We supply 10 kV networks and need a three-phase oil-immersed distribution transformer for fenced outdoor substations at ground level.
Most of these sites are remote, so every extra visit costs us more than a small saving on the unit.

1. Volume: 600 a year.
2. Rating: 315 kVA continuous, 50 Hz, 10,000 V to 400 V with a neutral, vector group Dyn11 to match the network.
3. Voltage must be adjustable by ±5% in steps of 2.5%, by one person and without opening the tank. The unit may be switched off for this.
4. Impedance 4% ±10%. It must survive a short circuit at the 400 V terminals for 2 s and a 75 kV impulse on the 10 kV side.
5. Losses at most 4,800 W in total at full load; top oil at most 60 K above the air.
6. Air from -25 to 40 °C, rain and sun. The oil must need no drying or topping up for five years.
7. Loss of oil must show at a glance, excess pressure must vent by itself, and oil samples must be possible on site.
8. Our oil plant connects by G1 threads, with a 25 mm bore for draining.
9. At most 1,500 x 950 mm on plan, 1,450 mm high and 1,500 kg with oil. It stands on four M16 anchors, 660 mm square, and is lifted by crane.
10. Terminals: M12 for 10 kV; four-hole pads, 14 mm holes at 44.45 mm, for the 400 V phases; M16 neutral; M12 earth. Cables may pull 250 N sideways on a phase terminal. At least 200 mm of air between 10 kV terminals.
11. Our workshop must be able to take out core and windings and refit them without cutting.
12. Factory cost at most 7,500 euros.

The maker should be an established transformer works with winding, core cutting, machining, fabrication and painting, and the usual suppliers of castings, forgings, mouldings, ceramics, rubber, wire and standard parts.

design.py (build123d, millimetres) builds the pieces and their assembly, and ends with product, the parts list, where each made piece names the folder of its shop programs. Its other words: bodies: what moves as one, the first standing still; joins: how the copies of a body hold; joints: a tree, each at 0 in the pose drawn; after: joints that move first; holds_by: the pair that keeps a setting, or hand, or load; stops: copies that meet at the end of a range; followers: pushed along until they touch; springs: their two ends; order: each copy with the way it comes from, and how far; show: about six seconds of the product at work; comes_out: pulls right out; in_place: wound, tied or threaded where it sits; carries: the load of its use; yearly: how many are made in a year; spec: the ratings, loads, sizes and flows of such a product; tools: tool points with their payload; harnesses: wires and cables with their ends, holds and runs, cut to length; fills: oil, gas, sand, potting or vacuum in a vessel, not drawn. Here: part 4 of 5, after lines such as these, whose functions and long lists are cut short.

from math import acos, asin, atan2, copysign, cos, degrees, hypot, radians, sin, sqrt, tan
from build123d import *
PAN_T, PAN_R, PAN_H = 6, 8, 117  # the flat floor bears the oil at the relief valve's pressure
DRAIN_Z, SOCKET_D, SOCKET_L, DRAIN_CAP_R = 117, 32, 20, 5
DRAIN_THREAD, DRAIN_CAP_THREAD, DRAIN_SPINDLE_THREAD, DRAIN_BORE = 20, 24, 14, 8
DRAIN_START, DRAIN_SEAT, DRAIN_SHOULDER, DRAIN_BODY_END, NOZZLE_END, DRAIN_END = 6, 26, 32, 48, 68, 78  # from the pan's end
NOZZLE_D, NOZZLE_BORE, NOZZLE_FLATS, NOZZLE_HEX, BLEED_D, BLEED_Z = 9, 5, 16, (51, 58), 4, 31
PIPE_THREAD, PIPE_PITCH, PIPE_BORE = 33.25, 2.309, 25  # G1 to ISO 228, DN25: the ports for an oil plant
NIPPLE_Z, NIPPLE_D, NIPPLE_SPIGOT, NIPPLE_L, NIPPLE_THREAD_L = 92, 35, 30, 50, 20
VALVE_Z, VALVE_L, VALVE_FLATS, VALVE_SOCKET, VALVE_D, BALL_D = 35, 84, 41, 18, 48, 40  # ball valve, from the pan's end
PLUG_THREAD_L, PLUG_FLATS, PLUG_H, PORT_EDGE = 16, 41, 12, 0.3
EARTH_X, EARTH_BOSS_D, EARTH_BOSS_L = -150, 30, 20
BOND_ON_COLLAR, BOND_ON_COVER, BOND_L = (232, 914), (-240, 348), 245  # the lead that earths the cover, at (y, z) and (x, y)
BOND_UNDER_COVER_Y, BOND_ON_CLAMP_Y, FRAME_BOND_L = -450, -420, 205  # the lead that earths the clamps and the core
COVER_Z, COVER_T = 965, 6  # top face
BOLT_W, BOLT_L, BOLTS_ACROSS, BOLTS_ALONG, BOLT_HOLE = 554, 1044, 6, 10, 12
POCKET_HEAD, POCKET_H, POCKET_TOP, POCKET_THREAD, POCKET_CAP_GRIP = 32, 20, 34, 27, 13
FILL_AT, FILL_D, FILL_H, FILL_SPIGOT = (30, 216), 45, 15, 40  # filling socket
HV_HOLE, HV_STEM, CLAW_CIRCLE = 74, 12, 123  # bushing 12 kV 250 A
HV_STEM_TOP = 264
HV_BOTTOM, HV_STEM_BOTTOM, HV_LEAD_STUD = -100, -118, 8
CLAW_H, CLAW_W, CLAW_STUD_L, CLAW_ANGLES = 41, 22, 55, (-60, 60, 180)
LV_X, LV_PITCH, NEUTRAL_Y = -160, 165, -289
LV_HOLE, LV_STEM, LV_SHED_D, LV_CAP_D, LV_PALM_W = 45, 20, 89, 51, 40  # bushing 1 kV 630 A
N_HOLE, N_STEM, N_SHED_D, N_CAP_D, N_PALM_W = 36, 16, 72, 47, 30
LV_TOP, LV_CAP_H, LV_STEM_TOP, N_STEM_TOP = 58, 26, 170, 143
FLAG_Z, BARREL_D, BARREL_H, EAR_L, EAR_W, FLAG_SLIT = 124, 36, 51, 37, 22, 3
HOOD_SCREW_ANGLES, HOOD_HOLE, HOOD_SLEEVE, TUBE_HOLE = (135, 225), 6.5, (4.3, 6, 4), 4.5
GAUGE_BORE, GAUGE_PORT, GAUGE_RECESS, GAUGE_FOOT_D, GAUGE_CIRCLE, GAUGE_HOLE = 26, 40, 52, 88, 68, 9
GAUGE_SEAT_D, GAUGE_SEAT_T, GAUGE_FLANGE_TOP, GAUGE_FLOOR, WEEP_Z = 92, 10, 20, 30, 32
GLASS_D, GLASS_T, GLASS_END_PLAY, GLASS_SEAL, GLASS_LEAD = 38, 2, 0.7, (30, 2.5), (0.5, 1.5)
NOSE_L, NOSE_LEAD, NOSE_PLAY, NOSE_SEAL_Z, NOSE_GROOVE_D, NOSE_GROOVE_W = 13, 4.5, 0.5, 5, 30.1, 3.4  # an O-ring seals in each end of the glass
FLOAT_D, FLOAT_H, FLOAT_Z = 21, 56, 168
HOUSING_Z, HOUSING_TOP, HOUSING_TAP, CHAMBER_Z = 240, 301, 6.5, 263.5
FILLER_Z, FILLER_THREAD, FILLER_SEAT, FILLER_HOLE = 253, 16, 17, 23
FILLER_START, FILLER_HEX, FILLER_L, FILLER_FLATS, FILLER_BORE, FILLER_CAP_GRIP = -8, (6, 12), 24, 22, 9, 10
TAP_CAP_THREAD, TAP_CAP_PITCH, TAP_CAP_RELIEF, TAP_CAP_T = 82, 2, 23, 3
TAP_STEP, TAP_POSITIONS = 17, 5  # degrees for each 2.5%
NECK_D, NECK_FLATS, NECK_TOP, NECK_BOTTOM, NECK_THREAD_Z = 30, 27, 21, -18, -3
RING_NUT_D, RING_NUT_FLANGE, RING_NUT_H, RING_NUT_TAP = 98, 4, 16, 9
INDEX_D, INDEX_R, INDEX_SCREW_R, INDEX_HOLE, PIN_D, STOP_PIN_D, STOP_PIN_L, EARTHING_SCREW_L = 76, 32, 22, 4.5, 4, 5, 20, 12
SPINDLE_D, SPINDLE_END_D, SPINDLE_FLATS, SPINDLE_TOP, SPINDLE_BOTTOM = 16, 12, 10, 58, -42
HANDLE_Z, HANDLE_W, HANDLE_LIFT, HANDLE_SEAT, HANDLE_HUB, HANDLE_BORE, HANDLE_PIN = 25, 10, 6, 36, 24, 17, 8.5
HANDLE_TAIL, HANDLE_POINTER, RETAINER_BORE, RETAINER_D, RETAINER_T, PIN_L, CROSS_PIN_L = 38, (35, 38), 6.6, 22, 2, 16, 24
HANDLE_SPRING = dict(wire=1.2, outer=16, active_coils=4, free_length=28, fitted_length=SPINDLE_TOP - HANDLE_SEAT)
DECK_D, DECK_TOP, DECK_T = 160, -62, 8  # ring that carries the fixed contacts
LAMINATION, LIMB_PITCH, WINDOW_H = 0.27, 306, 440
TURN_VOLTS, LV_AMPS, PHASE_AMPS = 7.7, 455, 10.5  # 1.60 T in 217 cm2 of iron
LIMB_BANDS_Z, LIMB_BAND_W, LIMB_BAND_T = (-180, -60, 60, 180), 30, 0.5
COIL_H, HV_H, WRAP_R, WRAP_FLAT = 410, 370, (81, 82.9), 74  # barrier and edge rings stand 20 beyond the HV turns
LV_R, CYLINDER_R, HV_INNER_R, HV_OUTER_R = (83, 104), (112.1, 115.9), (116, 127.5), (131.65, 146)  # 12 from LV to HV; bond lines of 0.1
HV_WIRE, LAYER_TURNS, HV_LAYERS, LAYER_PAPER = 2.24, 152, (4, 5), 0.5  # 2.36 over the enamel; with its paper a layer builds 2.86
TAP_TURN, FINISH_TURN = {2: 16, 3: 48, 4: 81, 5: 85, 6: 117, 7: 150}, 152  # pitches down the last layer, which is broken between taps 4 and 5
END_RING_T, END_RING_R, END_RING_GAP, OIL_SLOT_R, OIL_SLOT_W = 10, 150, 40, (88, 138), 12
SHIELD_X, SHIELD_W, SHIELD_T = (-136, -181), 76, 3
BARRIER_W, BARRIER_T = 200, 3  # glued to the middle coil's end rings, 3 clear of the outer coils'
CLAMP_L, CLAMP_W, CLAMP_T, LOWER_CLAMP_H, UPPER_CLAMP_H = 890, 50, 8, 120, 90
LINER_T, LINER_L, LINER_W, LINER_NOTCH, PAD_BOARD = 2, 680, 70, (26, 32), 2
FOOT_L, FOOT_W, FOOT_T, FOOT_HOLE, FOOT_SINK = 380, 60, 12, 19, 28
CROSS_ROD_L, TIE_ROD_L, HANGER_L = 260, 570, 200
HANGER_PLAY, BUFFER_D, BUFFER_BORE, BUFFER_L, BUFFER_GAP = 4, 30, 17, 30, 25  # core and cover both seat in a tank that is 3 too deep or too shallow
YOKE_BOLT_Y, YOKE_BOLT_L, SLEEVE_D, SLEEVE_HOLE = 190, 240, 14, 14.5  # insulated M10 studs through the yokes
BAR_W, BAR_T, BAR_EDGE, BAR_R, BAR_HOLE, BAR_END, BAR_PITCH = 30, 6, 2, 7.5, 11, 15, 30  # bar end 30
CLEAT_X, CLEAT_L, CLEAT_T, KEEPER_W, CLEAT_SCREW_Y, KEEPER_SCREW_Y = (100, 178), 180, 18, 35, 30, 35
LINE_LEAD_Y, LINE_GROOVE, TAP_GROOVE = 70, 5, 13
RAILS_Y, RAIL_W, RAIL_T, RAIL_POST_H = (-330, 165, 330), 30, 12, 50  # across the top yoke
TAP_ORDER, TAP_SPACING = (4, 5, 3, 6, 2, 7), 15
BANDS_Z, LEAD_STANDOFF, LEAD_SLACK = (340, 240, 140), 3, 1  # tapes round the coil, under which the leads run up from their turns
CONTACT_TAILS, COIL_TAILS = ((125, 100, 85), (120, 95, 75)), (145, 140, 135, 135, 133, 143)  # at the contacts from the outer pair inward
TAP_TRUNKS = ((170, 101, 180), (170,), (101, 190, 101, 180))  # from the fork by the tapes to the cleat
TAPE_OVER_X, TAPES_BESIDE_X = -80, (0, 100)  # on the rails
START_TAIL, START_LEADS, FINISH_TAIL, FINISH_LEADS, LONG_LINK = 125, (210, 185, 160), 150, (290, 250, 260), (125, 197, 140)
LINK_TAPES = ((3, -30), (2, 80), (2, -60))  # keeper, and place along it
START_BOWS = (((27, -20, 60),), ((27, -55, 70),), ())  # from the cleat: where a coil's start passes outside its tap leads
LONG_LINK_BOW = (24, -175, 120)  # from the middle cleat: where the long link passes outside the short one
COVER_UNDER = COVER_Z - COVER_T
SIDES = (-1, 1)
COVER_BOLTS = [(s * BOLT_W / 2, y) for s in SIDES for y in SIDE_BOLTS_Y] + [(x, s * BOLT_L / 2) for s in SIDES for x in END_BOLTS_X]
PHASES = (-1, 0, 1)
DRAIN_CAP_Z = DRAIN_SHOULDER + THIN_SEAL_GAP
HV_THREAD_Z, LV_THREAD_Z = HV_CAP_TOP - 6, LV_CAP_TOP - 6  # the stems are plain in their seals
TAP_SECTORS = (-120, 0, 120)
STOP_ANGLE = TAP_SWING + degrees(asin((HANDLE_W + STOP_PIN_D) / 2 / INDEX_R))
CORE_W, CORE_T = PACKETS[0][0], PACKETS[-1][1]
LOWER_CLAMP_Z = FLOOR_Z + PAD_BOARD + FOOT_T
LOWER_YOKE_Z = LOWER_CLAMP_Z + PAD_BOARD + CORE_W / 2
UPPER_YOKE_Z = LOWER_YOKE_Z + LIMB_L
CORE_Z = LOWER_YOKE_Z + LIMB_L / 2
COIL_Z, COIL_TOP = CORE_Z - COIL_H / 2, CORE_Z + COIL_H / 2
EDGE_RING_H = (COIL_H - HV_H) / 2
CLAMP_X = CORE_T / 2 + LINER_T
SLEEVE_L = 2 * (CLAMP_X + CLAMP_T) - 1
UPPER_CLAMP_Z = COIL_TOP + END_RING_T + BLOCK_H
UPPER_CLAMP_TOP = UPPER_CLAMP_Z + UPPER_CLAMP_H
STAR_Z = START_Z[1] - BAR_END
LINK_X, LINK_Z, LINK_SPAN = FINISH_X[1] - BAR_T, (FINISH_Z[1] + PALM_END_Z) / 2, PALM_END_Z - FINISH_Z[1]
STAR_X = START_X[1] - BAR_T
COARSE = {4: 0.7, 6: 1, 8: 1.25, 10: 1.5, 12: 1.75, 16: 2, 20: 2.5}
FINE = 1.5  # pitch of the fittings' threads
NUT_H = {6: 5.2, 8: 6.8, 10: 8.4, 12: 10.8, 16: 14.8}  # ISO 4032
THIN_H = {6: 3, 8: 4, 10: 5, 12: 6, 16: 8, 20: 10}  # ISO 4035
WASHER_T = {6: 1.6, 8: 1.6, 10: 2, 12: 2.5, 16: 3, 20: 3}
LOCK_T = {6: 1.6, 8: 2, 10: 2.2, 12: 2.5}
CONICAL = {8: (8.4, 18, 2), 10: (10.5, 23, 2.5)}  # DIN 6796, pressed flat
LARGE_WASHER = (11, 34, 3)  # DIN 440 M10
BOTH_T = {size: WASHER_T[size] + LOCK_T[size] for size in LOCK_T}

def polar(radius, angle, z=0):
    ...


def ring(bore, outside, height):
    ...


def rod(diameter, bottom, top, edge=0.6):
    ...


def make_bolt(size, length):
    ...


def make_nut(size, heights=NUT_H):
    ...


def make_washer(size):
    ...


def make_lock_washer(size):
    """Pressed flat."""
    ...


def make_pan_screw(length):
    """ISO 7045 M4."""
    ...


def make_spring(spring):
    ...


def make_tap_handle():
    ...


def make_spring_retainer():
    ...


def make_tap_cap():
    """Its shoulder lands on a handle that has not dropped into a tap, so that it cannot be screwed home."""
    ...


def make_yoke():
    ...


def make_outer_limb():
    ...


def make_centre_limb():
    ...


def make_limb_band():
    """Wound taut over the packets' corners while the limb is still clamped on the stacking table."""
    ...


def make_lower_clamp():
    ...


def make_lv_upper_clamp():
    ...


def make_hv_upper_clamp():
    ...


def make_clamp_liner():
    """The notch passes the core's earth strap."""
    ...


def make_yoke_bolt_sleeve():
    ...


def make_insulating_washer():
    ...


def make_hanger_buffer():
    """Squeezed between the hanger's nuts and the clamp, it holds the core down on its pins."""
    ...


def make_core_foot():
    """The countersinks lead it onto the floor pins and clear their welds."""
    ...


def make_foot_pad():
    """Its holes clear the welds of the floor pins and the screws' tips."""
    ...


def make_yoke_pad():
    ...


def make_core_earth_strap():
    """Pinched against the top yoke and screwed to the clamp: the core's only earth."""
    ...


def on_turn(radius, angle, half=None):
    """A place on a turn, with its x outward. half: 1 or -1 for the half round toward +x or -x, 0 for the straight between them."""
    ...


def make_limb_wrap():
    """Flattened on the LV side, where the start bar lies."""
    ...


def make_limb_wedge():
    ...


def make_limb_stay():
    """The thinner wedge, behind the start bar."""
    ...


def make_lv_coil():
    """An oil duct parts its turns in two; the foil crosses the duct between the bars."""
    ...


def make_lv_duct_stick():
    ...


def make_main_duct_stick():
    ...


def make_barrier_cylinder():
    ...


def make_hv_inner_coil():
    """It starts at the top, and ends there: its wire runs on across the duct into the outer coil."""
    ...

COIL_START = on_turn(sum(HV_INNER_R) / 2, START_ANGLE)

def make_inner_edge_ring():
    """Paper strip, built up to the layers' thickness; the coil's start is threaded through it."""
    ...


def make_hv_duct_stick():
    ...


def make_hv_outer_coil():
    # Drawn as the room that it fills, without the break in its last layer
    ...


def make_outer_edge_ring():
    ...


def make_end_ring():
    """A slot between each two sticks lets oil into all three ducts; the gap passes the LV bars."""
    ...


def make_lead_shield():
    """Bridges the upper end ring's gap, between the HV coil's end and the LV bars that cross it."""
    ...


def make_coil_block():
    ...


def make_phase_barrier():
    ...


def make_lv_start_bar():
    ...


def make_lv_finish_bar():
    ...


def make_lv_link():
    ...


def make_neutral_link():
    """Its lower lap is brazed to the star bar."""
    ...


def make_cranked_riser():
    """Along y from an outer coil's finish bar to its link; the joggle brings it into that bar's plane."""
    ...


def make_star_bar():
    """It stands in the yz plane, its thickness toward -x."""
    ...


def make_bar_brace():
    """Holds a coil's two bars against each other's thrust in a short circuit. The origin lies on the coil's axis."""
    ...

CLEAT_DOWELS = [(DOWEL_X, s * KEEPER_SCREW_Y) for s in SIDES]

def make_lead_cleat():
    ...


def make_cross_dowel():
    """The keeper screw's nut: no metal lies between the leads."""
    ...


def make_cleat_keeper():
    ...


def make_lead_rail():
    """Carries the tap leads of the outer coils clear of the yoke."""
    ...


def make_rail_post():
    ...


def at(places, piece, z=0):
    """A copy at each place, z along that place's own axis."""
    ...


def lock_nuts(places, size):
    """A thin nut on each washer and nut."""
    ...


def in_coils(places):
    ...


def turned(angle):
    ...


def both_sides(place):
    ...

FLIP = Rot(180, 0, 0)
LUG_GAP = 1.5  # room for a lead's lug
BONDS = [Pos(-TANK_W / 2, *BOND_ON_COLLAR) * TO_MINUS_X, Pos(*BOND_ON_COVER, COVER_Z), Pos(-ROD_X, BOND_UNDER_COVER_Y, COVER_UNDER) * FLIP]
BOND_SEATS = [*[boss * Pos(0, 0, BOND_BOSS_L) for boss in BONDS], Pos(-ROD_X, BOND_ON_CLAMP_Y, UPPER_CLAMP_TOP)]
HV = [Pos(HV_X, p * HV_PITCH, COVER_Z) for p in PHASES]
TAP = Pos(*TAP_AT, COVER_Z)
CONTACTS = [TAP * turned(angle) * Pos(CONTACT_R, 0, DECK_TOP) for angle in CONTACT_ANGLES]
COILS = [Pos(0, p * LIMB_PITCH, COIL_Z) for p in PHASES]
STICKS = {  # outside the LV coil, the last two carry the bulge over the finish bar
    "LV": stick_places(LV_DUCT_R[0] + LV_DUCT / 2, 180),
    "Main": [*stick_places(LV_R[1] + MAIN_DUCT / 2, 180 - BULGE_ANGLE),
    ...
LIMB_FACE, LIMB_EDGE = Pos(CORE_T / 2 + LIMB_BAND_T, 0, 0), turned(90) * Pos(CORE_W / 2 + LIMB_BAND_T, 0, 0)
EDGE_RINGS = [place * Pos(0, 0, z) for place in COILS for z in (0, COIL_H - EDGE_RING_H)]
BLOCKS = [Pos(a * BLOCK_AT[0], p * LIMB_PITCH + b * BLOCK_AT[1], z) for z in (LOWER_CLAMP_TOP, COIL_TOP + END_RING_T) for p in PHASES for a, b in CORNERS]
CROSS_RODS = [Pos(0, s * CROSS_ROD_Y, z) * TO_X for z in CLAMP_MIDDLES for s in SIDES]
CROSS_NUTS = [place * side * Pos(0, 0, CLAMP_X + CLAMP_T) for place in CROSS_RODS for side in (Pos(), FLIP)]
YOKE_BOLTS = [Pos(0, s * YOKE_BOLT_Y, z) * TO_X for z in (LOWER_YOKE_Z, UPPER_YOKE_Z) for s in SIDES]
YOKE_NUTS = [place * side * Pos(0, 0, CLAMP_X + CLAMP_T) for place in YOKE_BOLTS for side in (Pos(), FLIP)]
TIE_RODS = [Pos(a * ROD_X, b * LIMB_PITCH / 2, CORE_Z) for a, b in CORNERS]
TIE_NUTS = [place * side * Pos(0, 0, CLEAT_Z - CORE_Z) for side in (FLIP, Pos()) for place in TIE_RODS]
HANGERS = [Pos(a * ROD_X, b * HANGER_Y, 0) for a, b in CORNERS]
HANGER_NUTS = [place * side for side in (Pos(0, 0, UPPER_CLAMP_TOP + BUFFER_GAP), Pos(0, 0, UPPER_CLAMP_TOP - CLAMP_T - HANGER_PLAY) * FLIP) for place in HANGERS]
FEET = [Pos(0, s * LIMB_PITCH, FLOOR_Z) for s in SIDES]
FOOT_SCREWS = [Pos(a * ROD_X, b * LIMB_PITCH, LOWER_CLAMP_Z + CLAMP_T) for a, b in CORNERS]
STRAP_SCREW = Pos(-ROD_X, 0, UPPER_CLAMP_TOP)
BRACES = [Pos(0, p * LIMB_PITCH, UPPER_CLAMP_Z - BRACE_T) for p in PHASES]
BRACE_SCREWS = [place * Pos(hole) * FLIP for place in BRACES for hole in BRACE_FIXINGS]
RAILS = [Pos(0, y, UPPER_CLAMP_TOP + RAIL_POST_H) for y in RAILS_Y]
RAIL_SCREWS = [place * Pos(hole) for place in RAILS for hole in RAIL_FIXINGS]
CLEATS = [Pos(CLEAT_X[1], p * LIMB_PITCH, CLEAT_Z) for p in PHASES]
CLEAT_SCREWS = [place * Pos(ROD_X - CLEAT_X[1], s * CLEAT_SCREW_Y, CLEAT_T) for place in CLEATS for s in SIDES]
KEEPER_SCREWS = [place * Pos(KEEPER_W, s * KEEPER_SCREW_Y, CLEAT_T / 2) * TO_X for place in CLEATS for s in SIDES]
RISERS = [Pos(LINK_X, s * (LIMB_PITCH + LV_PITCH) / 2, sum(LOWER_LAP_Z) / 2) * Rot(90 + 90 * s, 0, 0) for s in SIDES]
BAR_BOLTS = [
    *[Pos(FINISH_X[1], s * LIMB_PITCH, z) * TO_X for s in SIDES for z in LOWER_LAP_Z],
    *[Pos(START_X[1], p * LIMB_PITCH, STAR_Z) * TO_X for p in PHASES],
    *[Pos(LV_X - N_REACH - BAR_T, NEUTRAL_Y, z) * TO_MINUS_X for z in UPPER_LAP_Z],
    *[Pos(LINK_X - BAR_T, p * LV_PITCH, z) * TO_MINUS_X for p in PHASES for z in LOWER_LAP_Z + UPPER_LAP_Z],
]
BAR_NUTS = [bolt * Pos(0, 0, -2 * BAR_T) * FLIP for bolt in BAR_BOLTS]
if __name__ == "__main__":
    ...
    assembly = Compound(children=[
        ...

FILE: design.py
        *at([TAP * Pos(polar(INDEX_R, s * STOP_ANGLE, RING_NUT_H)) for s in SIDES], rod(STOP_PIN_D, 0, STOP_PIN_L, 0.4)),  # Stop pin
        *at([TAP * Pos(0, s * INDEX_SCREW_R, NECK_TOP) for s in SIDES], make_pan_screw(12)),  # Index screw
        TAP * Pos(0, 0, HANDLE_Z) * make_tap_handle(),  # Tap handle-1
        TAP * Pos(INDEX_R, 0, HANDLE_Z + HANDLE_PIN - PIN_L) * rod(PIN_D, 0, PIN_L, 0.4),  # Index pin-1
        TAP * Pos(0, 0, HANDLE_SEAT) * make_spring(HANDLE_SPRING),  # Handle spring-1
        TAP * Pos(0, 0, SPINDLE_TOP) * make_spring_retainer(),  # Spring retainer-1
        TAP * Pos(0, 0, SPINDLE_TOP + RETAINER_T) * make_lock_washer(6),  # Retainer lock washer-1
        TAP * Pos(0, 0, SPINDLE_TOP + RETAINER_T + LOCK_T[6]) * make_bolt(6, 12),  # Retainer screw-1
        TAP * make_tap_cap(),  # Tap cap-1
        # Core and its frame
        *at([Pos(0, 0, LOWER_YOKE_Z), Pos(0, 0, UPPER_YOKE_Z) * FLIP], make_yoke()),  # Yoke
        *at(both_sides(Pos(0, -LIMB_PITCH, CORE_Z) * turned(180)), make_outer_limb()),  # Outer limb
        Pos(0, 0, CORE_Z) * make_centre_limb(),  # Centre limb-1
        *at(in_coils([Pos(0, 0, COIL_H / 2 + z) for z in LIMB_BANDS_Z]), make_limb_band()),  # Limb band
        *at([place for z in (LOWER_YOKE_Z, UPPER_YOKE_Z) for place in both_sides(Pos((CORE_T + LINER_T) / 2, 0, z - LINER_W / 2))], make_clamp_liner()),  # Clamp liner
        *at(both_sides(Pos(CLAMP_X, 0, LOWER_CLAMP_Z)), make_lower_clamp()),  # Lower clamp
        Pos(CLAMP_X, 0, UPPER_CLAMP_Z) * make_hv_upper_clamp(),  # HV upper clamp-1
        turned(180) * Pos(CLAMP_X, 0, UPPER_CLAMP_Z) * make_lv_upper_clamp(),  # LV upper clamp-1
        *at(CROSS_RODS, rod(16, -CROSS_ROD_L, 0), CROSS_ROD_L / 2),  # Cross rod
        *at(CROSS_NUTS, make_washer(16)),  # Cross rod washer
        *at(CROSS_NUTS, make_nut(16), WASHER_T[16]),  # Cross rod nut
        *lock_nuts(CROSS_NUTS, 16),  # Cross rod lock nut
        *at(YOKE_BOLTS, make_yoke_bolt_sleeve(), -SLEEVE_L / 2),  # Yoke bolt sleeve
        *at(YOKE_BOLTS, rod(10, -YOKE_BOLT_L, 0), YOKE_BOLT_L / 2),  # Yoke bolt
        *at(YOKE_NUTS, make_insulating_washer()),  # Insulating washer
        *at(YOKE_NUTS, ring(*LARGE_WASHER), LINER_T),  # Yoke washer
        *at(YOKE_NUTS, make_nut(10), LINER_T + LARGE_WASHER[2]),  # Yoke nut
        *at(YOKE_NUTS, make_nut(10, THIN_H), LINER_T + LARGE_WASHER[2] + NUT_H[10]),  # Yoke lock nut
        *at(TIE_RODS, rod(12, -TIE_ROD_L, 0), TIE_ROD_L / 2),  # Tie rod
        *at(TIE_NUTS, make_washer(12)),  # Tie rod washer
        *at(TIE_NUTS, make_nut(12), WASHER_T[12]),  # Tie rod nut
        *lock_nuts(TIE_NUTS, 12),  # Tie rod lock nut
        *at(HANGERS, rod(16, -HANGER_L, 0), COVER_UNDER - 3),  # Hanger rod
        *at(HANGER_NUTS, make_washer(16)),  # Hanger washer
        *at(HANGER_NUTS, make_nut(16), WASHER_T[16]),  # Hanger nut

        *lock_nuts(HANGER_NUTS, 16),  # Hanger lock nut
        *at(HANGERS, make_hanger_buffer(), UPPER_CLAMP_TOP + (BUFFER_GAP - BUFFER_L) / 2),  # Hanger buffer
        *at(FEET, make_foot_pad()),  # Foot pad
        *at(FEET, make_core_foot(), PAD_BOARD),  # Core foot
        *at(FEET, make_yoke_pad(), PAD_BOARD + FOOT_T),  # Yoke pad
        *at(FOOT_SCREWS, make_washer(12)),  # Foot washer
        *at(FOOT_SCREWS, make_lock_washer(12), WASHER_T[12]),  # Foot lock washer
        *at(FOOT_SCREWS, make_bolt(12, 25), BOTH_T[12]),  # Foot screw
        Pos(-CLAMP_X, 0, UPPER_CLAMP_TOP + WASHER_T[8]) * turned(180) * make_core_earth_strap(),  # Core earth strap-1
        *at([STRAP_SCREW * Pos(0, 0, z) for z in (0, WASHER_T[8] + LINER_T)], make_washer(8)),  # Strap washer
        STRAP_SCREW * Pos(0, 0, 2 * WASHER_T[8] + LINER_T) * make_lock_washer(8),  # Strap lock washer-1
        STRAP_SCREW * Pos(0, 0, WASHER_T[8] + LINER_T + BOTH_T[8]) * make_bolt(8, 16),  # Strap screw-1
        # Coils
        *at(COILS, make_limb_wrap()),  # Limb wrap
        *at(in_coils([LIMB_FACE, *both_sides(LIMB_EDGE)]), make_limb_wedge()),  # Limb wedge
        *at(in_coils([turned(180) * LIMB_FACE]), make_limb_stay()),  # Limb stay
        *at(COILS, make_lv_start_bar()),  # LV start bar
        *at(COILS, make_lv_coil()),  # LV coil
        *at(COILS, make_lv_finish_bar()),  # LV finish bar
        *at(in_coils(STICKS["LV"]), make_lv_duct_stick()),  # LV duct stick
        *at(in_coils(STICKS["Main"]), make_main_duct_stick()),  # Main duct stick
        *at(COILS, make_barrier_cylinder()),  # Barrier cylinder
        *at(COILS, make_hv_inner_coil(), EDGE_RING_H),  # HV inner coil
        *at(EDGE_RINGS, make_inner_edge_ring()),  # Inner edge ring
        *at(in_coils(STICKS["HV"]), make_hv_duct_stick()),  # HV duct stick
        *at(COILS, make_hv_outer_coil(), EDGE_RING_H),  # HV outer coil
        *at(EDGE_RINGS, make_outer_edge_ring()),  # Outer edge ring
        *at([place * Pos(0, 0, z) for z in (-END_RING_T, COIL_H) for place in COILS], make_end_ring()),  # End ring
        *at([place * Pos(sum(SHIELD_X) / 2, 0, COIL_H + END_RING_T) for place in COILS], make_lead_shield()),  # Lead shield
        *at(BLOCKS, make_coil_block()),  # Coil block
        *at([Pos(0, s * (END_RING_R + BARRIER_T / 2), COIL_Z - END_RING_T) for s in SIDES], make_phase_barrier()),  # Phase barrier
        # Bars and cleats
        Pos(STAR_X, 0, STAR_Z) * make_star_bar(),  # Star bar-1
        Pos(STAR_X - BAR_T, NEUTRAL_Y, LINK_Z) * make_neutral_link(),  # Neutral link-1
        *at(RISERS, make_cranked_riser()),  # Cranked riser
        *at([Pos(LINK_X, p * LV_PITCH, LINK_Z) for p in PHASES], make_lv_link()),  # LV link
        *at(BAR_BOLTS, make_bolt(10, 30), WASHER_T[10]),  # Bar bolt
        *at(BAR_BOLTS, make_washer(10)),  # Bar washer
        *at(BAR_NUTS, ring(*CONICAL[10])),  # Conical washer
        *at(BAR_NUTS, make_nut(10), CONICAL[10][2]),  # Bar nut
        *at(BRACES, make_bar_brace()),  # Bar brace
        *at(BRACE_SCREWS, make_washer(8)),  # Brace washer
        *at(BRACE_SCREWS, make_lock_washer(8), WASHER_T[8]),  # Brace lock washer
        *at(BRACE_SCREWS, make_bolt(8, 20), BOTH_T[8]),  # Brace screw
        *at(CLEATS, make_lead_cleat()),  # Lead cleat
        *at(CLEAT_SCREWS, make_washer(8)),  # Cleat washer
        *at(CLEAT_SCREWS, make_lock_washer(8), WASHER_T[8]),  # Cleat lock washer
        *at(CLEAT_SCREWS, make_bolt(8, 30), BOTH_T[8]),  # Cleat screw
        *at([place * Pos(dowel) for place in CLEATS for dowel in CLEAT_DOWELS], make_cross_dowel()),  # Cross dowel
        *at(CLEATS, make_cleat_keeper()),  # Cleat keeper
        *at(KEEPER_SCREWS, make_bolt(8, 65)),  # Keeper screw
        *at(RAIL_SCREWS, make_rail_post(), -RAIL_POST_H),  # Rail post
        *at(RAILS, make_lead_rail()),  # Lead rail
        *at(RAIL_SCREWS, make_bolt(8, 80), RAIL_T),  # Rail screw
        *at(RAIL_SCREWS, make_nut(8), -RAIL_POST_H - CLAMP_T - NUT_H[8]),  # Rail lock nut
    ])


# ================================================================ Product
GREY, GLAZE, BOARD, WOOD = "#cdd3d3 paint", "#47201a glaze", "#c9a46a", "beech"
STEEL, SHEET, BRASS, COPPER, RUBBER = "mild steel S235", "steel DC01", "brass C360", "copper ETP", "rubber NBR"
ALUMINIUM, STAINLESS, CORE_STEEL = "aluminium 6061-T6", "stainless steel 304", "grain-oriented electrical steel"
A1, A2 = ({"material": grade, "finish": "stainless steel"} for grade in ("stainless steel 303", STAINLESS))
BALL_VALVE = "ball valve G1 DN25 PN40, full bore, PTFE seats, with lever"
BONDED_SEAL = "bonded seal G1, 33.9 x 42.8 x 2.5, self-centring"
X, Y, Z = [1, 0, 0], [0, 1, 0], [0, 0, 1]
MINUS_X, MINUS_Y, BELOW = [-1, 0, 0], [0, -1, 0], [0, 0, -1]
THREE = (1, 2, 3)


def made(names, material, finish, *threads):
    return {name: {"folder": name.lower().replace(" ", "_"), "material": material, "finish": finish, **({"threads": threads} if threads else {})}
            for name in names.split(", ")}


def bought(names, part, **more):
    return {name: {"bought": part, **more} for name in names.split(", ")}


def male(d, pitch, z0, z1):
    return {"male": True, "d": d, "pitch": pitch, "from": [0, 0, z0], "to": [0, 0, z1]}


def female(d, pitch, z0, z1):
    return {**male(d, pitch, z0, z1), "male": False}


def each(name, last, first=1, step=1):
    return [f"{name}-{i}" for i in range(first, last + 1, step)]


def of_phase(name, count, phase):
    return each(name, count * phase, count * (phase - 1) + 1)


def point(place, x=0, y=0, z=0):
    return [round(v, 3) for v in (place * Pos(x, y, z)).position]


def way(place, x=0, y=0, z=1):
    return [round(v, 6) for v in (place * Pos(x, y, z)).position - place.position]


def join(kind, first, *others):
    return [[other, first, kind] for other in others]


def put(names, source=None, travel=40):
    return {"put": [names] if isinstance(names, str) else names, **({"from": source, "travel": travel} if source else {})}


def led(names, *path):
    return {"put": names, "path": path}


def wound(*names):
    return {"put": list(names), "in_place": "wound"}


def cap_joint(name, place, pitch, lift):
    # Once off its thread a cap is lifted away, not turned on
    return {"name": name, "type": "screw", "on": "tank", "moves": name, "at": point(place), "axis": way(place), "pitch": pitch,
            "range": [0, 360 * lift / pitch], "comes_out": True}


def spring(copy, place, z, sizes, lower, upper):
    return {"copy": copy, "from": [lower, point(place, z=z)], "to": [upper, point(place, z=z + sizes["fitted_length"])]}


def outward(x, y):
    """From under the flange out over the fins."""
    return (copysign(200, x), 0, 0) if abs(x) == BOLT_W / 2 else (0, copysign(200, y), 0)


def coil_lead(name, n, y, turn):
    """A tail that is led out of that turn of an HV coil's last layer as it is wound, y beside its middle: its root, the tapes that hold it, and its run down past them."""
    place, z = COILS[n - 1] * on_turn(HV_OUTER_R[1], degrees(asin(y / HV_OUTER_R[1]))), EDGE_RING_H + HV_H * (1 - (turn - 0.5) / LAYER_TURNS)
    coil, levels = f"HV outer coil-{n}", [band for band in BANDS_Z if band > z]
    tapes = {f"{name} band{k}": {"by": "tape", "on": coil, "at": point(place, LEAD_STANDOFF, 0, level), "along": Z} for k, level in enumerate(levels, 1)}
    run = [item for tape, high, low in zip(tapes, levels, [*levels[1:], z]) for item in (tape, round(high - low) + LEAD_SLACK)]
    return {"on": coil, "by": "lead", "at": point(place, z=z), "out": way(place, 0.6, 0, 0.8)}, tapes, [*run, name]


def cleat_hold(n, y):
    return {"by": f"Lead cleat-{n}", "at": point(CLEATS[n - 1], y=y, z=CLEAT_T / 2), "along": Z}


def rail_tapes(side):
    """Cotton tape binds an outer coil's tap leads along the end rail; those of the far coil cross the middle rail first."""
    over = [(2, (TAPE_OVER_X, 0, RAIL_T + TAP_GROOVE / 2), Y)]
    beside = [(2 + side, (x, -side * (RAIL_W + TAP_GROOVE) / 2, RAIL_T), X) for x in TAPES_BESIDE_X]
    return {f"tape{k}": {"by": "tape", "on": f"Lead rail-{n}", "at": point(RAILS[n - 1], *place), "along": along}
            for k, (n, place, along) in enumerate(over + beside if side > 0 else beside, 1)}


def tap_harness(n):
    """Six taps lie about the break in the coil's last layer; neighbouring contacts take them from its two sides in turn.

    The coil comes with its sleeved tails, which run uncut to the tap changer: once the cover is on, their lugs are crimped and nutted there.
    """
    phase, sector, side = "ABC"[n - 1], TAP_SECTORS[n - 1], PHASES[n - 1]
    ends, holds, runs, wires = {}, {"cleat": cleat_hold(n, 0)}, [], []
    for k, (tap, contact) in enumerate(zip(TAP_ORDER, of_phase("Fixed contact", len(TAP_ORDER), n))):
        place = CONTACTS[len(TAP_ORDER) * (n - 1) + k]
        ends[f"contact{tap}"] = {"on": contact, "by": "ring M6", "at": point(place, z=THIN_H[6]), "out": way(place, 1, 0, 0), "row": Z}
        ends[f"tap{tap}"], bands, down = coil_lead(f"tap{tap}", n, TAP_SPACING * (k - TAP_POSITIONS / 2), TAP_TURN[tap])
        holds |= bands
        runs += [[f"contact{tap}", CONTACT_TAILS[abs(side)][min(k, TAP_POSITIONS - k)], "fork"], {"via": ["cleat", COIL_TAILS[k], *down], "cover": "brown sleeve"}]
        wires.append([f"{phase}{tap}", f"tap{tap}.1", f"contact{tap}.1", "4 mm2 brown", PHASE_AMPS])
    if side:
        fork = {"at": point(TAP, *polar(145, sector, DECK_TOP - 15)), "along": polar(1, sector)}
        tapes, past_clamp = rail_tapes(side), point(CLEATS[n - 1], -20, 0, 108)
    else:
        fork = {"at": point(TAP, 135, -5, DECK_TOP - 45), "along": [0.6, 0, -0.8]}
        tapes, past_clamp = {}, point(CLEATS[n - 1], -4, -40, 80)
    trunk = [item for name, length in zip(["fork", *tapes], TAP_TRUNKS[n - 1]) for item in (name, length)]
    return {"name": f"Taps {phase}", "after": "@cover", "ends": ends, "holds": {"fork": fork, **tapes, **holds},
            "runs": [*runs, {"via": [*trunk, past_clamp, "cleat"], "cover": "brown tape"}], "wires": wires}


def line_tail(name, phase, lug, out, root, holds, run):
    """A coil's own tail, with a lug that is crimped on once it is threaded and cut to length; two lugs lie on each stem's stud."""
    stem = {"on": f"HV stem-{phase}", "by": f"ring M{HV_LEAD_STUD}", "at": point(HV[phase - 1], z=HV_BOTTOM - lug * LUG_GAP), "out": out, "row": BELOW}
    return {"name": name, "after": "@cover", "ends": {"stem": stem, "coil": root}, "holds": holds, "runs": [{"via": [*run, "stem"], "cover": "brown sleeve"}],
            "wires": [["ABC"[phase - 1], "stem.1", "coil.1", "4 mm2 brown", PHASE_AMPS]]}


def start_harness(n):
    """The delta: each bushing takes the start of its own coil and the finish of the one before.

    The coils so lie across A-B, B-C and C-A, and the LV side leads by 30 degrees: Dyn11.
    """
    start = COILS[n - 1] * COIL_START
    root = {"on": f"HV inner coil-{n}", "by": "lead", "at": point(start, z=COIL_H - EDGE_RING_H), "out": Z}
    run = ["coil", START_TAIL, point(start, 21, -27, COIL_H + 24), "cleat", START_LEADS[n - 1], *[point(CLEATS[n - 1], *place) for place in START_BOWS[n - 1]]]
    return line_tail(f"Start {'ABC'[n - 1]}", n, 1, X, root, {"cleat": cleat_hold(n, -LINE_LEAD_Y)}, run)


def finish_harness(n):
    root, bands, down = coil_lead("coil", n, LINE_LEAD_Y, FINISH_TURN)
    holds, link = {"cleat": cleat_hold(n, LINE_LEAD_Y), **bands}, [FINISH_LEADS[n - 1]]
    if n == 3:  # the long link is taped along the keepers
        x, z = KEEPER_W - 5, CLEAT_T + 3
        tapes = {f"tape{i}": {"by": "tape", "on": f"Cleat keeper-{k}", "after": f"Cleat keeper-{k}", "at": point(CLEATS[k - 1], x, y, z), "along": Y}
                 for i, (k, y) in enumerate(LINK_TAPES, 1)}
        holds |= tapes
        link = [*[item for stretch in zip(LONG_LINK, tapes) for item in stretch], *link, point(CLEATS[1], *LONG_LINK_BOW)]
    return line_tail(f"Finish {'ABC'[n - 1]}", n % 3 + 1, 0, Y if n == 3 else MINUS_Y, root, holds, [*down[::-1], FINISH_TAIL, "cleat", *link])


def earth_lug(copy, seat, out):
    return {"on": copy, "by": "ring M8", "at": point(seat), "out": out, "row": way(seat)}


def bond_harness():
    """Earths the cover to the tank, past gasket and paint."""
    ends = {"tank": earth_lug("Bond screw-1", BOND_SEATS[0], Y), "cover": earth_lug("Bond screw-2", BOND_SEATS[1], MINUS_X)}
    return {"name": "Cover bond", "ends": ends, "runs": [["tank", BOND_L, point(BONDS[1], -100, -20, -25), "cover"]],
            "wires": [["PE", "tank.1", "cover.1", "25 mm2 green-yellow"]]}


def frame_harness():
    """Earths the clamp that carries the core's strap to the cover; its bow takes the hangers' lost motion.

    Cross rods and tie rods earth the other clamps: the seats of lug, strap and washers are left bare.
    """
    ends = {"cover": earth_lug("Bond screw-3", BOND_SEATS[2], MINUS_X), "frame": earth_lug("LV upper clamp-1", BOND_SEATS[3], MINUS_X)}
    return {"name": "Frame bond", "ends": ends, "runs": [["frame", FRAME_BOND_L, point(BOND_SEATS[3], -70, -15, 70), "cover"]],
            "wires": [["PE", "frame.1", "cover.1", "25 mm2 green-yellow"]]}


def sticks(duct, n):
    return of_phase(f"{duct} duct stick", len(STICKS[duct]), n)


def coil_steps(n):
    """From the inside out: the LV coil is the former on which barrier and HV coils are wound."""
    # The bars are welded to the foil's free ends, away from the paper; wrap and LV sticks are wound in, but listed after those welds
    return {"group": f"coil {n}", "steps": [
        put(f"LV start bar-{n}"), wound(f"LV coil-{n}"), put(f"LV finish bar-{n}", MINUS_X, 80),
        *[put(names, BELOW, COIL_H + 10) for names in (f"Limb wrap-{n}", sticks("LV", n), sticks("Main", n))], wound(f"Barrier cylinder-{n}"),
        wound(*of_phase("Inner edge ring", 2, n)), wound(f"HV inner coil-{n}"), put(sticks("HV", n), BELOW, COIL_H + 10),
        wound(*of_phase("Outer edge ring", 2, n)), wound(f"HV outer coil-{n}")]}


def cap_steps(name, place):
    return [{"group": name, "steps": [put(f"{name}-1"), put(f"{name} seal-1", way(place, z=-1))]}, put(f"@{name}", way(place))]


def tap_lead_steps(name):
    """In from the cover's ends, the third phase's under the stiffener, and down onto each phase's six studs."""
    ways = ([[0, -560, 0]], [[26, 0, 0], [0, -560, 0]], [[0, 40, 0], [0, 0, -15], [0, 560, 0]])
    return [led(of_phase(name, len(TAP_ORDER), n), [0, 0, 12], *path) for n, path in zip(THREE, ways)]


def cross_rod_steps(first):
    nut = 2 * first - 1
    return [*[put(each(name, first + 1, first), X, 320) for name in ("Cross rod", "Yoke bolt sleeve", "Yoke bolt")],
            *[put(each(name, nut + k + 2, nut + k, 2), side, 80)
              for name in ("Cross rod washer", "Cross rod nut", "Cross rod lock nut", "Insulating washer", "Yoke washer", "Yoke nut", "Yoke lock nut")
              for k, side in enumerate((X, MINUS_X))]]


BOLTS = len(COVER_BOLTS)
LOCKED_SCREW = ("washer", "lock washer", "screw")
TAP_CAP_LIFT = 120
TAP_CAP_OFF = 360 * TAP_CAP_LIFT / TAP_CAP_PITCH
DRAIN_CAP_LIFT = 45
DRAIN_CAP_OFF = 360 * DRAIN_CAP_LIFT / FINE
DRAIN_OPEN = 720
PLUG_LIFT = 20
PLUG_OFF = 360 * PLUG_LIFT / PIPE_PITCH
FLOAT_RANGE = [GAUGE_FLOOR + NOSE_L - FLOAT_Z, HOUSING_Z - NOSE_L - FLOAT_Z - FLOAT_H]

product = {
    "name": "Three-phase oil-immersed distribution transformer, 315 kVA",
    "yearly": 600,
    "pieces": {
        # Tank and cover
        **made("Base channel, Pan, Drain end, Pan end, Side fin rod, End fin rod, Side collar, End collar, Side flange, End flange", STEEL, GREY),
        **made("Side stop bar, End stop bar, Lifting hook, Floor pin, Plate holder, Cover, Cover lug, Cover rib, Hanger boss, Gauge seat", STEEL, GREY),
        **made("Side fin wall, End fin wall, Corner strip", "steel HC340LA", GREY),  # yields at 340 MPa; breathing works the fins at 245
        **made("Cover insert, Cover stiffener", STAINLESS, GREY),
        **made("Earth boss", STAINLESS, "stainless steel", female(12, COARSE[12], 0, EARTH_BOSS_L)),
        **made("Bond boss, Rating plate, Index plate", STAINLESS, "stainless steel"),
        **made("Thermometer pocket", STEEL, GREY, male(POCKET_THREAD, FINE, POCKET_H, POCKET_TOP)),
        **made("Pocket cap", BRASS, "nickel", female(POCKET_THREAD, FINE, 0, POCKET_CAP_GRIP)),
        **made("Drain socket", STEEL, GREY, female(DRAIN_THREAD, FINE, -PAN_T, SOCKET_L)),
        **made("Drain body", BRASS, GREY, male(DRAIN_THREAD, FINE, DRAIN_START, SOCKET_L), male(DRAIN_CAP_THREAD, FINE, DRAIN_SHOULDER, DRAIN_BODY_END),
               female(DRAIN_SPINDLE_THREAD, FINE, BLEED_Z, DRAIN_BODY_END)),
        **made("Drain spindle", BRASS, "brass", male(DRAIN_SPINDLE_THREAD, FINE, BLEED_Z + BLEED_D, NOZZLE_HEX[0])),
        **made("Drain cap", BRASS, GREY, female(DRAIN_CAP_THREAD, FINE, DRAIN_CAP_Z, NOZZLE_HEX[0])),
        **made("Valve nipple", STEEL, GREY, male(PIPE_THREAD, PIPE_PITCH, NIPPLE_L - NIPPLE_THREAD_L, NIPPLE_L)),
        **made("Fill socket", STEEL, GREY, female(PIPE_THREAD, PIPE_PITCH, -COVER_T, FILL_H)),
        **bought("Ball valve", BALL_VALVE, material="brass CW617N", finish="nickel", grams=400,
                 threads=[female(PIPE_THREAD, PIPE_PITCH, z, z + VALVE_SOCKET) for z in (0, VALVE_L - VALVE_SOCKET)]),
        **bought("Ball valve lever", BALL_VALVE, material="brass CW617N", finish="nickel", grams=200),
        **bought("Oil plug", f"hexagon blanking plug G1, {PLUG_FLATS} across flats", **A2, grams=240, threads=[male(PIPE_THREAD, PIPE_PITCH, -PLUG_THREAD_L, 0)]),
        **bought("Plug seal ring", BONDED_SEAL, **A2, grams=7),
        **bought("Plug seal lip", BONDED_SEAL, material=RUBBER, finish="black rubber", grams=0.7),
        **made("Cover gasket, Drain gasket, Drain cap gasket, Pocket cap seal, HV stem seal", RUBBER, "black rubber"),
        **made("Gauge gasket, Tap gasket, Relief seal, Filler gasket, Filler cap seal", RUBBER, "black rubber"),
        **bought("Earth bolt", "ISO4017 M12x20", **A2),
        **bought("Earth washer", "ISO7089 M12", **A2),
        **bought("Bond washer", "conical spring washer DIN 6796 M8", **A2, grams=3),
        **bought("Bond screw", "ISO4017 M8x16", **A2),
        **bought("Plate rivet", "RIVET 3x3", **A2),
        **bought("Cover bolt", "ISO4017 M10x40", finish="zinc steel"),
        **bought("Cover washer, Claw washer, Flag washer, Bar washer", "ISO7089 M10", finish="zinc steel"),
        **bought("Cover nut, Claw nut, Flag nut, Bar nut, Yoke nut", "ISO4032 M10", finish="zinc steel"),
        # Bushings
        **made("HV insulator, HV cap, LV insulator, LV cap, LV inner insulator, Neutral insulator, Neutral cap, Neutral inner insulator", "porcelain", GLAZE),
        **made("HV gasket, LV gasket, LV stem seal, Neutral gasket, Neutral stem seal", RUBBER, "grey rubber"),
        **made("LV cushion, Neutral cushion", "pressboard", BOARD),
        **{f"Claw {phase}": {"folder": "claw", "material": SHEET, "finish": f"{colour} paint"} for phase, colour in zip("ABC", ("#f5cf0a", "#0aa54a", "#e03a3e"))},
        **made("HV stem", BRASS, "tin", male(HV_STEM, COARSE[HV_STEM], HV_THREAD_Z, HV_STEM_TOP),
               male(HV_LEAD_STUD, COARSE[HV_LEAD_STUD], HV_STEM_BOTTOM, HV_BOTTOM)),
        **made("LV stem", COPPER, "tin", male(LV_STEM, COARSE[LV_STEM], LV_THREAD_Z, LV_STEM_TOP)),
        **made("Neutral stem", COPPER, "tin", male(N_STEM, COARSE[N_STEM], LV_THREAD_Z, N_STEM_TOP)),
        **made("HV stem key, LV palm, Neutral palm", COPPER, "tin"),
        **made("Flag", "brass CW617N", "tin", female(LV_STEM, COARSE[LV_STEM], 0, BARREL_H)),
        **bought("Claw stud", f"weld stud ISO 13918 M10x{CLAW_STUD_L}", material=STEEL, finish="zinc steel", grams=30, threads=[male(10, 1.5, 10, CLAW_STUD_L)]),
        **bought("Flag bolt", "ISO4017 M10x50", finish="zinc steel"),
        **bought("HV washer", "ISO7089 M12", material=BRASS, finish="tin"),
        **bought("HV nut", "ISO4035 M12", material=BRASS, finish="tin"),
        **bought("HV lead washer", "ISO7089 M8", material=BRASS, finish="tin"),
        **bought("HV lead nut", "ISO4032 M8", material=BRASS, finish="tin"),
        **bought("HV lead lock nut", "ISO4035 M8", material=BRASS, finish="tin"),
        **bought("LV washer", "ISO7089 M20", material=BRASS, finish="tin"),
        **bought("LV nut", "ISO4035 M20", material=BRASS, finish="tin"),
        **bought("Neutral washer", "ISO7089 M16", material=BRASS, finish="tin"),
        **bought("Neutral nut", "ISO4035 M16", material=BRASS, finish="tin"),
        # Oil gauge
        **made("Gauge foot, Gauge tube, Tube flange", STEEL, "#d5dcd5 paint"),
        **made("Sight glass", "borosilicate glass 3.3", "clear"),
        **made("Float", "foam", "#2a6fb0 plastic"),
        **made("Relief housing", BRASS, "brass",
               {"male": False, "d": FILLER_THREAD, "pitch": FINE, "from": [-FILLER_SEAT, 0, FILLER_Z], "to": [-GAUGE_BORE / 2, 0, FILLER_Z]}),
        **made("Relief disc", BRASS, "brass"),
        **made("Relief spring, Handle spring", "stainless spring steel 301", "stainless steel"),
        **made("Gauge hood", "ASA", "white plastic"),
        **made("Filler neck", BRASS, "nickel", male(FILLER_THREAD, FINE, FILLER_START, 0), male(FILLER_THREAD, FINE, FILLER_HEX[1], FILLER_L)),
        **made("Filler cap", BRASS, "nickel", female(FILLER_THREAD, FINE, 0, FILLER_CAP_GRIP)),
        **bought("Gauge washer", "ISO7089 M8", **A2),
        **bought("Gauge screw", "ISO4017 M8x25", **A2),
        **bought("Glass O-ring", "ORING {}x{}".format(*GLASS_SEAL), material=RUBBER),
        **bought("Relief washer", "ISO7089 M6"),
        **bought("Relief nut", "ISO4035 M6"),
        **bought("Hood screw, Index screw", "ISO7045 M4x12", **A2),
        **bought("Hood sleeve", "spacer sleeve {} x {} x {}".format(*HOOD_SLEEVE), **A2, grams=0.4),
        # Tap changer
        **made("Tap base, Tap rotor", "BMC", "#6b3420 plastic"),
        **made("Fixed contact", "brass C260", "silver"),
        **made("Contact plunger", BRASS, "brass"),
        **made("Tap spindle", "stainless steel 303", "stainless steel"),
        **made("Contact ring", COPPER, "silver"),
        **made("Contact spring", "spring steel", "spring steel"),
        **made("Tap neck", BRASS, "brass", male(NECK_D, FINE, NECK_THREAD_Z, NECK_TOP)),
        **made("Tap ring nut", ALUMINIUM, "aluminium", female(NECK_D, FINE, 0, RING_NUT_H), male(TAP_CAP_THREAD, TAP_CAP_PITCH, RING_NUT_FLANGE, RING_NUT_H)),
        **made("Tap cap", ALUMINIUM, "aluminium", female(TAP_CAP_THREAD, TAP_CAP_PITCH, RING_NUT_FLANGE, RING_NUT_H + 4)),
        **made("Tap handle", ALUMINIUM, "#c0281e paint"),
        **bought("Spring retainer", "large washer DIN 440 M6, 22 x 2", **A2, grams=5),
        **bought("Contact nut", "ISO4035 M6", material=BRASS, finish="brass"),
        **bought("Tap lead nut", "ISO4032 M6", material=BRASS, finish="brass"),
        **bought("Rotor pin", f"grooved pin ISO 8742 {PIN_D}x{CROSS_PIN_L}", **A1, grams=2.4),  # the pins are drawn without their ridges
        **bought("Stop pin", f"grooved pin ISO 8745 {STOP_PIN_D}x{STOP_PIN_L}", **A1, grams=3.1),
        **bought("Index pin", f"grooved pin ISO 8741 {PIN_D}x{PIN_L}", **A1, grams=1.6),
        **bought("Earthing screw", f"set screw ISO 4029 M6x{EARTHING_SCREW_L}, cup point", **A2, grams=2, threads=[male(6, COARSE[6], 0, EARTHING_SCREW_L)]),
        **bought("Spindle O-ring", "ORING 12x2.5", material=RUBBER),
        **bought("Spindle clip", "DIN6799 12", **A2),
        **bought("Retainer screw", "ISO4017 M6x12", **A2),
        # Core and coils
        **made("Yoke, Outer limb, Centre limb", CORE_STEEL, "electrical steel"),
        **made("Lower clamp, HV upper clamp, LV upper clamp, Core foot", STEEL, GREY),
        **made("Clamp liner, Foot pad, Yoke pad, LV duct stick, Main duct stick, HV duct stick, Phase barrier, Lead shield", "pressboard", BOARD),
        **made("Limb band, Limb wrap, Barrier cylinder, Inner edge ring, Outer edge ring, Yoke bolt sleeve", "insulation winding", BOARD),
        **made("Insulating washer", "vulcanised fibre", "#9c4a32"),
        **made("Hanger buffer", RUBBER, "black rubber"),
        **bought("Yoke bolt", f"ROD M10x{YOKE_BOLT_L}"),
        **bought("Yoke washer", "large washer DIN 440 M10, 34 x 3", material=STEEL, finish="zinc steel", grams=19),
        **made("LV coil, HV inner coil, HV outer coil", "copper winding", "copper"),
        **made("End ring, Bar brace, Limb wedge, Limb stay", "laminated pressboard", BOARD),
        **made("Cross dowel", "phenolic laminate", "#6b3420 plastic"),
        **made("Coil block, Lead cleat, Cleat keeper, Lead rail, Rail post", "densified wood", WOOD),
        **made("LV start bar, LV finish bar, Star bar, Cranked riser, Core earth strap", COPPER, "copper"),
        **made("LV link, Neutral link", "laminated busbar copper", "copper"),
        **bought("Cross rod", f"ROD M16x{CROSS_ROD_L}"),
        **bought("Hanger rod", f"ROD M16x{HANGER_L}"),
        **bought("Cross rod washer, Hanger washer", "ISO7089 M16"),
        **bought("Cross rod nut, Hanger nut", "ISO4032 M16"),
        **bought("Tie rod", f"ROD M12x{TIE_ROD_L}"),
        **bought("Tie rod washer, Foot washer", "ISO7089 M12"),
        **bought("Tie rod nut", "ISO4032 M12"),
        **bought("Yoke lock nut", "ISO4035 M10"),
        **bought("Tie rod lock nut", "ISO4035 M12"),
        **bought("Cross rod lock nut, Hanger lock nut", "ISO4035 M16"),
        **bought("Foot screw", "ISO4017 M12x25"),
        **bought("Strap washer, Brace washer, Cleat washer", "ISO7089 M8"),
        **bought("Strap screw", "ISO4017 M8x16"),
        **bought("Bar bolt", "ISO4017 M10x30"),
        **bought("Conical washer", "conical spring washer DIN 6796 M10", material="spring steel", finish="blackened steel", grams=6),
        **bought("Brace screw", "ISO4017 M8x20"),
        **bought("Cleat screw", "ISO4017 M8x30"),
        **bought("Keeper screw", "ISO4017 M8x65", material="PA6-GF30", finish="white plastic"),
        **bought("Rail screw", "ISO4017 M8x80", material="PA6-GF30", finish="white plastic"),
        **bought("Rail lock nut", "ISO4032 M8", material="PA6-GF30", finish="white plastic"),
        # Against the core's hum, and the heat cycles of joints that carry current
        **bought("Tap lead lock washer, Retainer lock washer", "spring lock washer DIN 127 B M6", **A2, grams=0.9),
        **bought("Strap lock washer, Brace lock washer, Cleat lock washer", "spring lock washer DIN 127 B M8", **A2, grams=1.7),
        **bought("Flag lock washer", "spring lock washer DIN 127 B M10", **A2, grams=2.7),
        **bought("Earth lock washer, Foot lock washer", "spring lock washer DIN 127 B M12", **A2, grams=4),
    },

    "bodies": {
        "tank": ["Pan-1"],
        "tap cap": ["Tap cap-1"],
        "tap rotor": ["Tap rotor-1", "Tap spindle-1", "Rotor pin-1", *each("Spindle O-ring", 2), "Spindle clip-1", "Spring retainer-1", "Retainer screw-1",
                      "Handle spring-1", *each("Contact spring", 3)],
        "tap handle": ["Tap handle-1", "Index pin-1"],
        **{f"contact {n}": [f"Contact plunger-{n}", f"Contact ring-{n}"] for n in THREE},  # each ring also rolls on its plunger's nib
        "float": ["Float-1"],
        "relief disc": ["Relief disc-1", "Relief seal-1", "Relief washer-1", *each("Relief nut", 2)],
        "filler cap": ["Filler cap-1", "Filler cap seal-1"],
        "pocket cap": ["Pocket cap-1", "Pocket cap seal-1"],
        "drain valve": ["Ball valve lever-1"],
        "valve plug": ["Oil plug-1", "Plug seal ring-1", "Plug seal lip-1"],
        "fill plug": ["Oil plug-2", "Plug seal ring-2", "Plug seal lip-2"],
        "drain cap": ["Drain cap-1"],
        "drain spindle": ["Drain spindle-1"],
    },
    "joins": [
        # Tank and cover, MIG welded; the claw studs by drawn arc
        *join("weld", "Pan-1", *each("Base channel", 2), "Drain end-1", "Pan end-1", *each("Floor pin", 4), *each("Side fin wall", 2), *each("Corner strip", 4)),
        *join("weld", "Pan end-1", "End fin wall-1", "Earth boss-1", "Valve nipple-1"),
        *join("weld", "Drain end-1", "End fin wall-2", "Drain socket-1"),
        *[pair for end in ("Pan end-1", "End fin wall-1", "End collar-1") for pair in join("weld", end, "Corner strip-2", "Corner strip-3")],
        *[pair for end in ("Drain end-1", "End fin wall-2", "End collar-2") for pair in join("weld", end, "Corner strip-1", "Corner strip-4")],
        *[pair for n in (1, 2) for pair in (
            *join("weld", f"Side fin wall-{n}", f"Side collar-{n}", *each("Corner strip", 4, n, 2), *each("Side fin rod", 4, n, 2)),
            *join("weld", f"End fin wall-{n}", f"End collar-{n}", *each("End fin rod", 4, n, 2)),
            *join("weld", f"Side collar-{n}", *each("End collar", 2), f"Side flange-{n}", *each("Corner strip", 4, n, 2), *each("Lifting hook", 4, n, 2)),
            *join("weld", f"Side flange-{n}", *each("End flange", 2), f"Side stop bar-{n}", *each("Lifting hook", 4, n, 2)),
            *join("weld", f"End flange-{n}", f"End collar-{n}", f"End stop bar-{n}"))],
        *join("weld", "Side fin wall-2", "Plate holder-1"),
        *join("weld", "Side collar-2", "Bond boss-1"),
        *join("weld", "Cover-1", "Cover insert-1", *each("Cover lug", 2), *each("Cover rib", 2), "Cover stiffener-1", *each("Bond boss", 3, 2)),
        *join("weld", "Cover insert-1", "Cover stiffener-1"),
        *join("weld", "Cover-1", *each("Hanger boss", 4), "Thermometer pocket-1", *each("Claw stud", 9), "Gauge seat-1", "Fill socket-1"),
        *join("weld", "Tube flange-1", "Gauge tube-1"),
        # Stems, silver brazed by torch
        *[[f"{side} stem-{n}", f"{side} {foot}-{n}", "solder"] for side, foot in (("HV", "stem key"), ("LV", "palm")) for n in THREE],
        *join("solder", "Neutral stem-1", "Neutral palm-1"),
        # Tap changer and fittings
        *join("overmould", "Tap neck-1", "Tap base-1"),
        *join("press", "Index plate-1", *each("Stop pin", 2)),
        *join("press", "Tap handle-1", "Index pin-1"),
        *join("press", "Tap spindle-1", "Rotor pin-1"),
        *join("glue", "Relief disc-1", "Relief seal-1"),
        *join("glue", "Filler cap-1", "Filler cap seal-1"),
        *join("glue", "Pocket cap-1", "Pocket cap seal-1"),
        *join("glue", "Valve nipple-1", "Ball valve-1"),  # anaerobic thread sealant
        # Coils: bars TIG welded to the foil, the rest bonded in the oven by epoxy-coated paper
        *[pair for n in THREE for pair in (
            *join("weld", f"LV coil-{n}", f"LV start bar-{n}", f"LV finish bar-{n}"),
            *join("glue", f"LV coil-{n}", f"Limb wrap-{n}", *sticks("LV", n), *sticks("Main", n)[:-2]),
            *join("glue", f"Barrier cylinder-{n}", *sticks("Main", n), *of_phase("Inner edge ring", 2, n)),
            *join("glue", f"HV inner coil-{n}", f"Barrier cylinder-{n}", *sticks("HV", n), *of_phase("Inner edge ring", 2, n)),
            *join("glue", f"HV outer coil-{n}", *sticks("HV", n), *of_phase("Outer edge ring", 2, n)))],
        *join("solder", "Star bar-1", "Neutral link-1"),  # silver brazed by torch
        # Bands, board and wood, glued with epoxy
        *[pair for n, limb in zip(THREE, ("Outer limb-1", "Centre limb-1", "Outer limb-2")) for pair in (
            *join("glue", limb, *of_phase("Limb band", len(LIMB_BANDS_Z), n)),
            *join("glue", f"Limb wrap-{n}", f"Limb stay-{n}", *of_phase("Limb wedge", 3, n)))],
        *[pair for n in range(1, 7) for pair in join("glue", f"End ring-{n}", *of_phase("Coil block", 4, n))],
        *[pair for n in THREE for pair in join("glue", f"Barrier cylinder-{n}", *each("End ring", 6, n, 3))],
        *[[f"Lead shield-{n}", f"End ring-{n + 3}", "glue"] for n in THREE],
        *[pair for n in (1, 2) for pair in join("glue", f"Core foot-{n}", f"Foot pad-{n}", f"Yoke pad-{n}")],
        *[pair for n in (1, 2) for pair in join("glue", f"Phase barrier-{n}", "End ring-2", "End ring-5")],
        # Plastic screws go slack in hot oil: epoxy under their heads locks them
        *[pair for n in THREE for pair in join("glue", f"Cleat keeper-{n}", *of_phase("Keeper screw", 2, n))],
    ],
